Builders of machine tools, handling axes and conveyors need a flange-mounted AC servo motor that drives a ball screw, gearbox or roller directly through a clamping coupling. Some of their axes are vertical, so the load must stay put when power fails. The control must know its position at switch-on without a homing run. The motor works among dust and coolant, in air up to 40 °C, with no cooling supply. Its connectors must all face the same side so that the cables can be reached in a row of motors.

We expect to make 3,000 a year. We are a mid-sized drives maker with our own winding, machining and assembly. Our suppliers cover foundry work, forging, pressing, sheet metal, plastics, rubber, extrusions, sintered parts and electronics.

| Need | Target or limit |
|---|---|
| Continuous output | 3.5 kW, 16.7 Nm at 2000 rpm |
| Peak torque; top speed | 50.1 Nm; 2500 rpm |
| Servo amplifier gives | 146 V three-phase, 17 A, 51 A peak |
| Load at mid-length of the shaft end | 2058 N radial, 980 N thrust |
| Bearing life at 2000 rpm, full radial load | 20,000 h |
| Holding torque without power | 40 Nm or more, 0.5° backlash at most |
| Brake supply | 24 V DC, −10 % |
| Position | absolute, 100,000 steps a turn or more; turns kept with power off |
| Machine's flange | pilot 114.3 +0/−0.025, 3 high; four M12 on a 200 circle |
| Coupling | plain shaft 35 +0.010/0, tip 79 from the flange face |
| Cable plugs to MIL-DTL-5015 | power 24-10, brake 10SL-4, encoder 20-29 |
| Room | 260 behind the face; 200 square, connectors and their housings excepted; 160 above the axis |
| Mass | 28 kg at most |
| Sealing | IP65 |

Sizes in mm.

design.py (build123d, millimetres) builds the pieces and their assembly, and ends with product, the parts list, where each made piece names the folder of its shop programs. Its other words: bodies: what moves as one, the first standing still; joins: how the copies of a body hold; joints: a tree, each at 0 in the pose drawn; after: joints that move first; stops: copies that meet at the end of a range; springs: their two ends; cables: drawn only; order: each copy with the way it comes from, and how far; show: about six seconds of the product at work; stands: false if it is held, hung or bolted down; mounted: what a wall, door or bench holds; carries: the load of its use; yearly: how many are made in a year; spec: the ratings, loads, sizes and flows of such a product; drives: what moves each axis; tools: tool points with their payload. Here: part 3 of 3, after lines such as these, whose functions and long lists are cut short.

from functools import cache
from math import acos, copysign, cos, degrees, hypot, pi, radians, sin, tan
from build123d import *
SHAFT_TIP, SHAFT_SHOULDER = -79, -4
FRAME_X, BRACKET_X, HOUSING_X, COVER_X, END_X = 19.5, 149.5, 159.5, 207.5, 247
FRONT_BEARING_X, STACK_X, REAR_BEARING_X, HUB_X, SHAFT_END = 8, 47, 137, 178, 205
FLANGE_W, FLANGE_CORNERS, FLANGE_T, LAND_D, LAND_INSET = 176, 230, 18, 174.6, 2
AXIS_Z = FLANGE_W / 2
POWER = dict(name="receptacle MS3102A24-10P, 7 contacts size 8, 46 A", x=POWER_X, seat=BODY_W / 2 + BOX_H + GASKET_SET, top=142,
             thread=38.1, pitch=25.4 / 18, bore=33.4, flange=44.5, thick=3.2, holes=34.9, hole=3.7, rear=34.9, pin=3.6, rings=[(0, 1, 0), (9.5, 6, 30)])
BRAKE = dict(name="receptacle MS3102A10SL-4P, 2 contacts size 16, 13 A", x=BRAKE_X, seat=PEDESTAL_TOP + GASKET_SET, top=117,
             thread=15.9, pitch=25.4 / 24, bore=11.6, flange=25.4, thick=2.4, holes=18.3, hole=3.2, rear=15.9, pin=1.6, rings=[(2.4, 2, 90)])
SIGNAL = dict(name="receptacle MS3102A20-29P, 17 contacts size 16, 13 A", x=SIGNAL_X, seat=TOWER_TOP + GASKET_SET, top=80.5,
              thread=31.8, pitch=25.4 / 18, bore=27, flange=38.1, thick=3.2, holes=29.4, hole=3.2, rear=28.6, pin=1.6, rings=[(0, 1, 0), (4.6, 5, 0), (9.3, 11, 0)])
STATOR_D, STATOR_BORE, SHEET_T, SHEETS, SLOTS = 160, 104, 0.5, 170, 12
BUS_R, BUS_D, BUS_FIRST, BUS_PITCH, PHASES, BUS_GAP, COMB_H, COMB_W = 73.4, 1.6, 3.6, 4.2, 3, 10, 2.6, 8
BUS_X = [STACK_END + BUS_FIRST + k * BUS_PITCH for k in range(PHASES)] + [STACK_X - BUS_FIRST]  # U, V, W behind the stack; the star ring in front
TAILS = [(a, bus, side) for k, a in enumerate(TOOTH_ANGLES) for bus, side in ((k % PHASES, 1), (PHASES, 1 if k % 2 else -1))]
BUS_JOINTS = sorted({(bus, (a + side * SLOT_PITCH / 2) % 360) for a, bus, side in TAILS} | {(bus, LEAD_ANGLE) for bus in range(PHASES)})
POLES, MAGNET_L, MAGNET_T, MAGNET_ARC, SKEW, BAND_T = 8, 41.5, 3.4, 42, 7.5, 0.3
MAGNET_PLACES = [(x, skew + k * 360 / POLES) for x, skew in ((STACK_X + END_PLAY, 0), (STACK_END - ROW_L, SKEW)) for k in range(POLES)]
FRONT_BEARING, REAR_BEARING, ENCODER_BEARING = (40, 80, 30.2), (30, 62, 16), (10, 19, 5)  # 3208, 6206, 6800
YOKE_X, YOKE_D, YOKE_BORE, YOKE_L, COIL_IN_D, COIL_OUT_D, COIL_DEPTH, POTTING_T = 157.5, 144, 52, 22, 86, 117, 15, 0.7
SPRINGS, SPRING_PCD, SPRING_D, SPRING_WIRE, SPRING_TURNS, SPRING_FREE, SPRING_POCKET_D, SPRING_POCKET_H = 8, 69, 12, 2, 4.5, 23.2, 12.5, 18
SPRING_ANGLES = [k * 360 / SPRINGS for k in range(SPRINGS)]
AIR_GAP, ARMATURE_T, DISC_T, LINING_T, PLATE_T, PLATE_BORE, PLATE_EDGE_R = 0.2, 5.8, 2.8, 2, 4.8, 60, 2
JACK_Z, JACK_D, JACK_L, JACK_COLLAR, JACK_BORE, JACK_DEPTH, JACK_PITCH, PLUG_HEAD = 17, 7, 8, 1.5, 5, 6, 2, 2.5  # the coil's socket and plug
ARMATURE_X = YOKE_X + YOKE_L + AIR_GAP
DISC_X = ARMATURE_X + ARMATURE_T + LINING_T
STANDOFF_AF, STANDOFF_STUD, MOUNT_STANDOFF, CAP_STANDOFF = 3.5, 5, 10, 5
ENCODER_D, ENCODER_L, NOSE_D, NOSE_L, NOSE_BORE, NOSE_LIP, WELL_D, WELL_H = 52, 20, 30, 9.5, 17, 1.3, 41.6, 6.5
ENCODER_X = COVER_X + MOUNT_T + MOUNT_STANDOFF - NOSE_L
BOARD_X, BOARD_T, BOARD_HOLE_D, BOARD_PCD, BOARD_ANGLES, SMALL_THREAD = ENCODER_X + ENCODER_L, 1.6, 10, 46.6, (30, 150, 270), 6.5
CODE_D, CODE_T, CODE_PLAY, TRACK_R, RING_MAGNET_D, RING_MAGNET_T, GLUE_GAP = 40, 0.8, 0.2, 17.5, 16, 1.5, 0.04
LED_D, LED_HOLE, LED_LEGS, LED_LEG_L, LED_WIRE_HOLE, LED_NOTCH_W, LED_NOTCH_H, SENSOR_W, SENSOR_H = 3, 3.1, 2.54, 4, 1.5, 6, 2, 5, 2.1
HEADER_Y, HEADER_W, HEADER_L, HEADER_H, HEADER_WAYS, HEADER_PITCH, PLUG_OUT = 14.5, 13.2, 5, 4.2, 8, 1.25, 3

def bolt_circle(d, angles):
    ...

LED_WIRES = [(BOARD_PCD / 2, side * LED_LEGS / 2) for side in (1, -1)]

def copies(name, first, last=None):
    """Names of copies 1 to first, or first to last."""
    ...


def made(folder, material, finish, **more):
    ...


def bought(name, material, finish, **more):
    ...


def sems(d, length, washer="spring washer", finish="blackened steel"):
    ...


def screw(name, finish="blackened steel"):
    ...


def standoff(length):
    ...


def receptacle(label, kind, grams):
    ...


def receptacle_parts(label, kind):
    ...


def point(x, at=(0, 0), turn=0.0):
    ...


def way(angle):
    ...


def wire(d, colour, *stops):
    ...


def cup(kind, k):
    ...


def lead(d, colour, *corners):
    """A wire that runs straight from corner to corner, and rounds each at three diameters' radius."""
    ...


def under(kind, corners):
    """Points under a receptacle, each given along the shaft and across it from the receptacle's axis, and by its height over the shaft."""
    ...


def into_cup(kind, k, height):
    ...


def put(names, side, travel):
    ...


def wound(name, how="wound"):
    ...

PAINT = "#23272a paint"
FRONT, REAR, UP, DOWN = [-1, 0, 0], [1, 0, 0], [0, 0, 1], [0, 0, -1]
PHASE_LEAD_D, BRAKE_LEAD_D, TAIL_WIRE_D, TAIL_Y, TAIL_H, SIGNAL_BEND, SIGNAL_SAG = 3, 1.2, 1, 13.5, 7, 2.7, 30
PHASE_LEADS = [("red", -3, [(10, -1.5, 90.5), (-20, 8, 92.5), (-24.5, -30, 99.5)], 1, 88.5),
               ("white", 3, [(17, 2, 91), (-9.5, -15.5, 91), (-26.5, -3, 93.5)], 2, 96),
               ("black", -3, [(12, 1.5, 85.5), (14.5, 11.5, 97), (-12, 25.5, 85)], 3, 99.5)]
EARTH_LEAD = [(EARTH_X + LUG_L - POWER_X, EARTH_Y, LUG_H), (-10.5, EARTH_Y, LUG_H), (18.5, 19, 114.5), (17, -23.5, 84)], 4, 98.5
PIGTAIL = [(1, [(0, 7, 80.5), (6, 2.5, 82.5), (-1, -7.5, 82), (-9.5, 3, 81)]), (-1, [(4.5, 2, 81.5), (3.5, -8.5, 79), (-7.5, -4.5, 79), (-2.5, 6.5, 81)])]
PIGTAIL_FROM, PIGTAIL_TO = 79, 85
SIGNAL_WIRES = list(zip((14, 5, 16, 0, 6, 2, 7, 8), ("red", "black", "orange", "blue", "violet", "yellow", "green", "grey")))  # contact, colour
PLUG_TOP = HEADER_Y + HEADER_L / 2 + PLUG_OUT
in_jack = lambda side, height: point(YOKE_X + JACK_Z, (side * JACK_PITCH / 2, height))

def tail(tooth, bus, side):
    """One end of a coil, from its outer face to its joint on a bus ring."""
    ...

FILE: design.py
def signal_loop(y):
    """An encoder wire from the plug through the cap's window and a loop behind the cap, which lets the cover come off far enough to reach the plug."""
    x, r, top, low = BOARD_X + BOARD_T + HEADER_H / 2, SIGNAL_BEND, PLUG_TOP, PLUG_TOP - SIGNAL_SAG
    stops = [(0, top, UP), (r, top + r, REAR), (2 * r, top, DOWN), (2 * r, low, DOWN), (3 * r, low - r, REAR), (4 * r, low, UP), (4 * r, top, UP)]
    return [(point(x + back, (y, z)), heading) for back, z, heading in stops]


# Electrics. Amplifier, fuses, overload protection, stop circuit and the brake's varistor stand in the cabinet; the wiring ends at the receptacles.
#   Motor: three-phase 146 V, 17 A rated, 51 A peak, from the servo amplifier; power contacts (46 A without pause) -> 3.5 mm2 ETFE leads -> bus rings U, V, W
#          -> four coils a phase -> star ring. Earth: power contact -> 3.5 mm2 lead -> lug on a screw of its own, on bare metal of the frame;
#          all castings meet the frame or each other on bare metal.
#   Brake: 24 V DC, 1.4 A, from a supply of its own through the amplifier's interlock relay and the stop button, which also cuts the amplifier's
#          contactor; brake contacts -> two 0.35 mm2 leads -> keyed plug -> socket in the yoke -> coil. Without power the springs apply it.
#   Encoder: 5 V, 0.15 A and a 3.6 V battery line from the amplifier, two RS-422 pairs and the shield; signal contacts -> eight wires -> keyed plug
#          -> board. The board feeds the LED (13 mA) by two wires, bedded in silicone in their holes.
cables = [
    *[lead(PHASE_LEAD_D, colour, point(BUS_X[k], (y, (BUS_R ** 2 - y ** 2) ** 0.5 + BUS_D / 2)), *under(POWER, corners), *into_cup(POWER, *end))
      for k, (colour, y, corners, *end) in enumerate(PHASE_LEADS)],
    lead(PHASE_LEAD_D, "green", *under(POWER, EARTH_LEAD[0]), *into_cup(POWER, *EARTH_LEAD[1:])),
    *[tail(*place) for place in TAILS],
    *[lead(BRAKE_LEAD_D, "blue", in_jack(side, COIL_OUT_D / 2 - POTTING_T), in_jack(side, YOKE_D / 2 - JACK_L)) for side, _ in PIGTAIL],
    *[lead(BRAKE_LEAD_D, "blue", in_jack(side, YOKE_D / 2 + JACK_COLLAR + PLUG_HEAD), in_jack(side, PIGTAIL_FROM), *under(BRAKE, corners), *into_cup(BRAKE, k, PIGTAIL_TO))
      for k, (side, corners) in enumerate(PIGTAIL)],
    *[wire(0.8, colour, *signal_loop((k - (HEADER_WAYS - 1) / 2) * HEADER_PITCH), (cup(SIGNAL, pin), UP)) for k, (pin, colour) in enumerate(SIGNAL_WIRES)],
    *[wire(0.8, colour, (point(ENCODER_X + NOSE_L - 1 - LED_LEG_L + 0.5, (TRACK_R + 0.25, z)), way(0)), (point(ENCODER_X + NOSE_L, (y, z)), REAR), (point(BOARD_X, (y, z)), REAR))
      for (y, z), colour in zip(LED_WIRES, ("red", "black"))],
]

# The tails are soldered to the rings with a high-melting solder, 15 mm from the nearest comb, and each joint is taped; then the stator is varnished
# and flash-tested at 1500 V. Its three leads lie folded in its bore while a jig, keyed in the seam grooves, lowers it into the hot frame; they are
# fed through the frame's slot from the open rear end when it has cooled.
stator_steps = [
    *[put(name, REAR, 10) for name in copies("Lamination", SHEETS)],
    put(copies("Slot liner", SLOTS), REAR, 100),
    put(copies("Insulator", SLOTS), FRONT, 20),
    put(copies("Insulator", SLOTS + 1, 2 * SLOTS), REAR, 20),
    *[wound(name) for name in copies("Stator coil", SLOTS)],
    put(copies("Slot wedge", SLOTS), REAR, 110),
    *[put(name, REAR, 20) for name in copies("Bus ring", PHASES)],
    put(f"Bus ring-{PHASES + 1}", FRONT, 20),
    *[wound(name) for name in copies("Joint tape", len(BUS_JOINTS))],
]
# The magnets are bonded unmagnetised. The banded rotor is balanced to G2.5 by drilling its two rings, and then magnetised.
rotor_steps = [
    put("Shaft-1", UP, 10),
    put("Balance ring-1", REAR, 170),
    put("Rotor core-1", REAR, 170),
    put("Magnet cage-1", REAR, 170),  # once the core has cooled
    put("Balance ring-2", REAR, 80),
    *[put(f"Magnet-{k + 1}", way(angle + MAGNET_ARC / 2), 15) for k, (_, angle) in enumerate(MAGNET_PLACES)],
    wound("Magnet band-1"),
    put(["Rear bearing inner-1", "Rear bearing outer-1"], REAR, 70),
    put("Rear circlip-1", REAR, 60),
    put("Bearing plate-1", FRONT, 135),
    put(["Front bearing inner-1", "Front bearing outer-1"], FRONT, 125),
    put("Front circlip-1", FRONT, 90),
    put("Flange-1", FRONT, 125),
    put(copies("Bearing plate screw", 4), FRONT, 55),
    put("Joint O-ring-1", REAR, 195),
]
disc_steps = [put("Brake disc-1", UP, 10), put("Brake lining-1", FRONT, 10), put("Brake lining-2", REAR, 10)]

# The brake is a unit, built and tested on the bench: a press holds the plate down on its posts for the screws, and a mandrel centres the disc.
brake_steps = [
    put("Brake yoke-1", UP, 10),
    put("Brake coil-1", REAR, 25),
    put("Coil socket-1", UP, 15),
    wound("Coil potting-1", "poured"),
    put(copies("Brake post", 3), REAR, 25),
    put(copies("Brake spring", SPRINGS), REAR, 45),
    put("Armature-1", REAR, 25),
    {"group": "lined disc", "steps": disc_steps}, put("@lined disc", REAR, 20),
    put("Brake plate-1", REAR, 15),
    put(copies("Brake plate screw", 3), REAR, 35),
]
small_bearing = lambda k: put([f"Encoder bearing inner-{k}", f"Encoder bearing outer-{k}"], FRONT, 30)
spindle_steps = [
    put("Encoder shaft-1", UP, 10),
    small_bearing(2),
    put("Encoder spacer-1", FRONT, 30),
    put("Encoder wave spring-1", FRONT, 30),
    small_bearing(1),
    put("Encoder circlip-1", FRONT, 20),
]
# The code disc is centred on its track under a microscope before its glue is cured, and the board is shifted to the strongest signal before it is
# tightened. The encoder is then run against a reference, and the error that is left is stored in its memory.
encoder_steps = [
    put("Encoder body-1", UP, 10),
    put("Encoder LED-1", FRONT, 20),
    {"group": "spindle", "steps": spindle_steps}, put("@spindle", REAR, 40),
    put("Code disc-1", REAR, 10),
    put("Turn magnet-1", REAR, 10),
    {"group": "board", "steps": [put("Encoder board-1", UP, 10), put("Photo sensor-1", FRONT, 10), put("Turn chip-1", REAR, 10), put("Encoder header-1", REAR, 10)]},
    put("@board", REAR, 10),
    put(copies("Cap standoff", 3), REAR, 15),
    put(copies("Mount standoff", 2), FRONT, 25),
    put("Spring mount-1", FRONT, 20),
    put(copies("Encoder screw", 4, 5), FRONT, 25),
]
cover_steps = [
    put("Encoder cover-1", UP, 10),
    put("Signal gasket-1", UP, 10),
    put(receptacle_parts("Signal", SIGNAL), UP, 25),
    put(copies("Signal screw", 4), UP, 30),
]

# Screws without a locking washer are set with thread-locking compound. The receptacles are tight once their plugs are on.
product = {
    "name": "AC servo motor, 3.5 kW, with holding brake",
    "yearly": 3000,
    "pieces": {
        "Flange": made("flange", "aluminium A356", "aluminium", inside=PAINT),  # its rim is painted too; only the machined faces are bright
        "Frame": made("frame", "aluminium 6063-T6", PAINT),
        "Rear bracket": made("rear_bracket", "aluminium A356", PAINT),
        "Brake housing": made("brake_housing", "aluminium A356", PAINT),
        "Encoder cover": made("encoder_cover", "aluminium A380", PAINT),
        "Terminal box": made("terminal_box", "aluminium A380", PAINT),
        "Box gasket": made("box_gasket", "rubber FKM", "black rubber"),
        "Rating plate": made("rating_plate", "PET", "light grey plastic"),
        "Hot sign": made("hot_sign", "PET", "yellow plastic"),  # hot surface, ISO 7010-W017, printed in black
        "Joint O-ring": bought("ORING 162x2", "rubber FKM", "black rubber"),
        "Cover O-ring": bought("ORING 72x1.5", "rubber FKM", "black rubber"),
        "Shaft seal": bought("radial shaft seal DIN 3760 A 40x60x8", "rubber FKM", "black rubber", grams=22),
        "Flange screw": sems(8, 30),
        "Bracket screw": screw("ISO4762 M8x30"),
        "Housing screw": screw("ISO4762 M8x65"),
        "Cover screw": screw("ISO4762 M4x10"),
        "Lamination": made("lamination", "electrical steel M400-50A", "steel"),
        "Slot liner": made("slot_liner", "PET", "#e8dfc0 plastic"),  # polyester film faced with aramid paper, class F
        "Insulator": made("insulator", "PBT-GF30 V0", "white plastic"),
        "Stator coil": bought("enamelled copper wire 1.0 mm, class F, 72 turns wound on the tooth", "copper", "copper", grams=120),
        "Slot wedge": made("slot_wedge", "PBT-GF30 V0", "white plastic"),
        "Bus ring": made("bus_ring", "copper", "copper", flexible=True),
        "Joint tape": bought("glass-cloth insulating tape, class F", "glass fibre", "#e8dfc0 plastic"),
        "Shaft": made("shaft", "steel C45", "steel"),
        "Rotor core": made("rotor_core", "mild steel S235", "steel"),
        "Magnet cage": made("magnet_cage", "PBT-GF30", "black plastic"),
        "Magnet": bought("NdFeB arc magnet N38SH, R50.9 x R47.5 x 41.5, 42 degrees", "NdFeB", "nickel", grams=38),
        "Magnet band": bought("glass-fibre banding tape 0.3 mm, epoxy-impregnated", "glass fibre", "#c9c27a plastic", grams=17),
        "Balance ring": made("balance_ring", "aluminium 6061-T6", "aluminium"),
        "Front bearing inner": bought("ball bearing 3208-2RS, double-row angular-contact, 40x80x30.2", "bearing steel 100Cr6", "steel", grams=200),
        "Front bearing outer": bought("ball bearing 3208-2RS, double-row angular-contact, 40x80x30.2", "bearing steel 100Cr6", "steel", grams=380),
        "Front circlip": bought("circlip DIN 471 40x1.75", "spring steel", "blackened steel", flexible=True),
        "Bearing plate": made("bearing_plate", "structural steel S355", "zinc steel"),
        "Bearing plate screw": sems(5, 40, "bonded seal washer"),
        "Rear bearing inner": bought("ball bearing 6206-2RS, 30x62x16", "bearing steel 100Cr6", "steel", grams=65),
        "Rear bearing outer": bought("ball bearing 6206-2RS, 30x62x16", "bearing steel 100Cr6", "steel", grams=135),
        "Rear circlip": bought("circlip DIN 471 30x1.5", "spring steel", "blackened steel", flexible=True),
        "Wave spring": bought("wave spring washer 61x51x0.5 for bearing 6206", "spring steel", "blackened steel", flexible=True),
        "Hub key": bought("parallel key DIN 6885 A 8x7x16", "steel C45", "steel"),
        "Brake hub": made("brake_hub", "steel C45", "blackened steel"),
        "Hub circlip": bought("circlip DIN 471 25x1.2", "spring steel", "blackened steel", flexible=True),
        "Brake yoke": made("brake_yoke", "mild steel S235", "zinc steel"),
        "Brake coil": bought("self-bonding copper wire 0.5 mm, 630 turns, taped: brake coil 24 V 34 W", "copper", "copper", grams=350),
        "Coil potting": bought("epoxy potting resin", "resin", "black plastic"),
        "Coil socket": bought("keyed connector, round, 2 ways, 3 A, 155 C", "PPS-GF40", "black plastic"),
        "Coil plug": bought("keyed connector, round, 2 ways, 3 A, 155 C", "PPS-GF40", "black plastic"),
        "Yoke screw": sems(6, 35),
        "Brake spring": made("brake_spring", "spring steel", "blackened steel"),  # 181 N at 18.2 mm; each set of eight is measured and kept within 5 % of 1448 N
        "Brake post": made("brake_post", "brass C360", "brass"),
        "Armature": made("armature", "mild steel S235", "steel"),
        "Brake disc": made("brake_disc", "structural steel S355", "steel"),
        "Brake lining": made("brake_lining", "bakelite", "#4a3b30 plastic"),  # a phenolic holding-brake compound with fibre, static friction 0.35 or more on steel
        "Brake plate": made("brake_plate", "structural steel S355", "steel"),
        "Brake plate screw": screw("ISO10642 M5x30", "zinc steel"),
        "Dust seal": bought("radial shaft seal, springless, 20x28x4", "rubber FKM", "black rubber", grams=3),
        "Encoder body": made("encoder_body", "aluminium 6061-T6", "aluminium"),
        "Encoder shaft": made("encoder_shaft", "alloy steel 42CrMo4", "blackened steel"),
        "Encoder bearing inner": {"bought": "BEARING 6800"},
        "Encoder bearing outer": {"bought": "BEARING 6800"},
        "Encoder spacer": bought("inner-ring spacer 10x12.5x2", "stainless steel 304", "stainless steel"),
        "Encoder wave spring": bought("wave spring washer 18.6x16.2x0.2 for bearing 6800", "spring steel", "blackened steel", flexible=True),
        "Encoder circlip": bought("circlip DIN 471 10x1", "spring steel", "blackened steel", flexible=True),
        "Code disc": bought("glass code disc 40x12x0.8, 17-bit absolute", "glass", "clear"),
        "Turn magnet": bought("ring magnet 16x12x1.5, magnetised across", "NdFeB", "nickel"),
        "Taper screw": screw("ISO4762 M5x40", "stainless steel"),
        "Encoder LED": bought("infrared LED 3 mm, 850 nm, 20 mA, collimated, 125 C", "resin", "clear"),
        "Encoder board": made("encoder_board", "FR4", "green"),
        "Photo sensor": bought("photodiode array with mask, 17-bit opto encoder chip, 5x5, 125 C", "resin", "black plastic"),
        "Turn chip": bought("magnetic turn-counting chip, battery-fed, 3x3, 125 C", "resin", "black plastic"),
        "Encoder header": bought("keyed connector, 1.25 mm pitch, 8 ways, 125 C", "PPS-GF40", "black plastic"),
        "Encoder plug": bought("keyed connector, 1.25 mm pitch, 8 ways, 125 C", "PPS-GF40", "black plastic"),
        "Encoder cap": made("encoder_cap", "PBT-GF30 V0", "black plastic"),
        "Cap standoff": standoff(CAP_STANDOFF),
        "Mount standoff": standoff(MOUNT_STANDOFF),
        "Encoder screw": screw("ISO7045 M2x4", "stainless steel"),
        "Spring mount": made("spring_mount", "stainless spring steel 301", "stainless steel"),
        "Mount screw": screw("ISO7045 M3x5", "stainless steel"),
        **receptacle("Power", POWER, 32), **receptacle("Brake", BRAKE, 8), **receptacle("Signal", SIGNAL, 24),
        "Box screw": sems(3, 40),
        "Earth lug": bought("ring terminal M4, 4 mm2", "copper", "tin"),
        "Earth screw": sems(4, 8, "toothed washer", "zinc steel"),
        "Receptacle screw": screw("ISO7045 M3x8"),
        "Signal screw": screw("ISO4762 M3x8"),
    },
    "bodies": {
        "housing": ["Flange-1", "Frame-1"],
        "rotor": ["Shaft-1", "Rotor core-1", "Magnet cage-1", *copies("Magnet", 2 * POLES), "Magnet band-1", *copies("Balance ring", 2), "Front bearing inner-1", "Front circlip-1",
                  "Rear bearing inner-1", "Rear circlip-1", "Hub key-1", "Brake hub-1", "Hub circlip-1",
                  "Encoder shaft-1", *copies("Encoder bearing inner", 2), "Encoder spacer-1", "Encoder circlip-1", "Code disc-1", "Turn magnet-1", "Taper screw-1"],
        "armature": ["Armature-1"],
        "disc": ["Brake disc-1", *copies("Brake lining", 2)],
    },
    "joins": [
        *[[f"Lamination-{k}", f"Lamination-{k + 1}", "weld"] for k in range(1, SHEETS)],  # laser seams in the six grooves
        *[[f"Lamination-{k}", "Frame-1", "press"] for k in range(1, SHEETS + 1)],  # shrunk in, and tight up to 155 C
        *[[f"Insulator-{k + 1}", f"Lamination-{1 if k < SLOTS else SHEETS}", "glue"] for k in range(2 * SLOTS)],  # impregnating varnish
        *[[f"{name}-{k}", f"Stator coil-{k}", "glue"] for name in ("Slot liner", "Slot wedge") for k in range(1, SLOTS + 1)],
        *[[f"Stator coil-{k + 1}", f"Insulator-{k + 1 + end}", "tie"] for k in range(SLOTS) for end in (0, SLOTS)],
        *[[f"Bus ring-{k + 1}", f"Insulator-{SLOTS + 1 if k < PHASES else 1}", "snap"] for k in range(PHASES + 1)],  # sprung into the combs
        *[[f"Joint tape-{k + 1}", f"Bus ring-{bus + 1}", "glue"] for k, (bus, _) in enumerate(BUS_JOINTS)],
        *[[name, "Shaft-1", "press"] for name in ("Rotor core-1", "Balance ring-1", "Balance ring-2", "Front bearing inner-1", "Rear bearing inner-1", "Brake hub-1")],
        *[[name, "Rotor core-1", "glue"] for name in ("Magnet cage-1", *copies("Magnet", 2 * POLES))],
        *[["Magnet band-1", name, "glue"] for name in copies("Magnet", 2 * POLES) + copies("Balance ring", 2)],
        *[[name, "Shaft-1", "snap"] for name in ("Front circlip-1", "Rear circlip-1", "Hub circlip-1")],
        ["Encoder circlip-1", "Encoder shaft-1", "snap"],
        ["Encoder shaft-1", "Shaft-1", "press"],  # the screw draws the taper home, with the encoder's zero set to the poles
        ["Shaft seal-1", "Flange-1", "press"], ["Rating plate-1", "Frame-1", "glue"], ["Hot sign-1", "Frame-1", "glue"], ["Dust seal-1", "Brake housing-1", "press"],
        *[[name, "Brake yoke-1", "press"] for name in copies("Brake post", 3)], ["Coil socket-1", "Brake yoke-1", "glue"],
        ["Coil potting-1", "Brake yoke-1", "glue"], ["Coil potting-1", "Brake coil-1", "glue"],
        *[[name, "Brake disc-1", "glue"] for name in copies("Brake lining", 2)],
        *[[name, "Encoder shaft-1", "press"] for name in copies("Encoder bearing inner", 2)],
        *[[name, "Encoder body-1", "glue"] for name in copies("Encoder bearing outer", 2)],  # retaining compound, cured under the wave spring's load
        ["Code disc-1", "Encoder shaft-1", "glue"], ["Turn magnet-1", "Encoder shaft-1", "glue"], ["Encoder LED-1", "Encoder body-1", "glue"],
        ["Photo sensor-1", "Encoder board-1", "solder"], ["Turn chip-1", "Encoder board-1", "solder"], ["Encoder header-1", "Encoder board-1", "solder"],
    ],
    "joints": [
        {"name": "shaft", "type": "hinge", "on": "housing", "moves": "rotor", "at": point(FRONT_BEARING_X + FRONT_BEARING[2] / 2), "axis": FRONT,
         "after": {"brake": AIR_GAP, "disc": AIR_GAP / 2}},
        # the coil draws the armature back and the springs return it
        {"name": "brake", "type": "slide", "on": "housing", "moves": "armature", "at": point(ARMATURE_X), "axis": FRONT, "range": [0, AIR_GAP]},
        # released, the disc floats on the hub's spline
        {"name": "disc", "type": "slide", "on": "rotor", "moves": "disc", "at": point(DISC_X), "axis": FRONT, "range": [0, AIR_GAP], "after": {"brake": AIR_GAP}},
    ],
    "stops": [{"joint": "brake", "at": 0, "between": ["Armature-1", "Brake lining-1"]}, {"joint": "brake", "at": AIR_GAP, "between": ["Armature-1", "Brake yoke-1"]},
              {"joint": "disc", "at": 0, "between": ["Brake lining-2", "Brake plate-1"]}, {"joint": "disc", "at": AIR_GAP, "between": ["Brake lining-1", "Armature-1"]}],
    "springs": [{"copy": f"Brake spring-{k + 1}", "from": ["housing", point(YOKE_X + YOKE_L - SPRING_POCKET_H, p)], "to": ["armature", point(ARMATURE_X, p)]}
                for k, p in enumerate(bolt_circle(SPRING_PCD, SPRING_ANGLES))],
    "drives": [
        {"joint": "shaft", "by": ["Stator coil-1", "Magnet-1"], "rated": 16.7, "peak": 50.1, "speed": 15000, "brake": True},  # hot, 17 A give 18 Nm and 51 A give 50; 2500 rpm
    ],
    "tools": [{"on": "Shaft-1", "at": point((SHAFT_TIP + SHAFT_SHOULDER) / 2), "payload_kg": 210}],  # no payload, but 2058 N across the shaft
    "cables": cables,
    "order": [
        put("Frame-1", UP, 10),
        {"group": "stator", "steps": stator_steps}, put("@stator", FRONT, 140),
        {"group": "rotor and flange", "steps": rotor_steps}, put("@rotor and flange", FRONT, 200),
        put(copies("Flange screw", 4), FRONT, 45),
        {"group": "bracket", "steps": [put("Rear bracket-1", UP, 10), put("Wave spring-1", FRONT, 25), put("Joint O-ring-2", FRONT, 15)]},
        put("@bracket", REAR, 70),
        put(copies("Bracket screw", 2), REAR, 35),
        put("Hub key-1", UP, 15),
        put("Brake hub-1", REAR, 30),
        put("Hub circlip-1", REAR, 10),
        {"group": "brake", "steps": brake_steps}, put("@brake", REAR, 50),
        put(copies("Yoke screw", 3), REAR, 60),
        put("Joint O-ring-3", REAR, 50),
        put("Brake housing-1", REAR, 55),
        put(copies("Housing screw", 4), REAR, 80),
        put("Dust seal-1", REAR, 15),
        put("Brake gasket-1", UP, 10),
        put("Coil plug-1", UP, 40),
        put(receptacle_parts("Brake", BRAKE), UP, 25),
        put(copies("Receptacle screw", 4), UP, 25),
        put("Earth lug-1", UP, 10),
        put("Earth screw-1", UP, 15),
        put("Box gasket-1", UP, 15),
        put("Terminal box-1", UP, 20),
        put("Power gasket-1", UP, 10),
        put(receptacle_parts("Power", POWER), UP, 25),
        put(copies("Box screw", 4), UP, 65),
        {"group": "encoder", "steps": encoder_steps}, put("@encoder", REAR, 20),
        put("Taper screw-1", REAR, 50),
        put(copies("Mount screw", 2), REAR, 35),
        put("Encoder plug-1", UP, 12),
        put("Encoder cap-1", REAR, 15),
        put(copies("Encoder screw", 3), REAR, 15),
        put("Cover O-ring-1", REAR, 30),
        {"group": "cover", "steps": cover_steps}, put("@cover", REAR, 35),
        put(copies("Cover screw", 4), REAR, 45),
        put("Shaft seal-1", FRONT, 90),
        put("Rating plate-1", [0, 1, 0], 10),
        put("Hot sign-1", UP, 10),
    ],
    "show": [
        {"move": {"brake": AIR_GAP, "disc": AIR_GAP / 2}, "seconds": 0.5},
        {"move": {"shaft": 1080}, "seconds": 2.2},
        {"move": {"shaft": 990}, "seconds": 0.7},
        {"move": {"shaft": 0}, "seconds": 2.1},
        {"move": {"brake": 0, "disc": 0}, "seconds": 0.5},
    ],
    "carries": [{"on": ["Shaft-1"], "newtons": 2058}],
    "stands": False,
    "mounted": ["Flange-1"],
    "spec": {
        "size": [END_X - SHAFT_TIP, FLANGE_W, AXIS_Z + POWER["top"]], "grams": 25600, "mates": [["Flange-1", "PCD 200"]], "volts": 146, "watts": 3500, "ip": 65,
        "loads": [{"on": "Shaft-1", "newtons": 980, "way": REAR, "at": point(SHAFT_TIP)}, {"joint": "shaft", "newton_metres": 50.1}],
    },
}
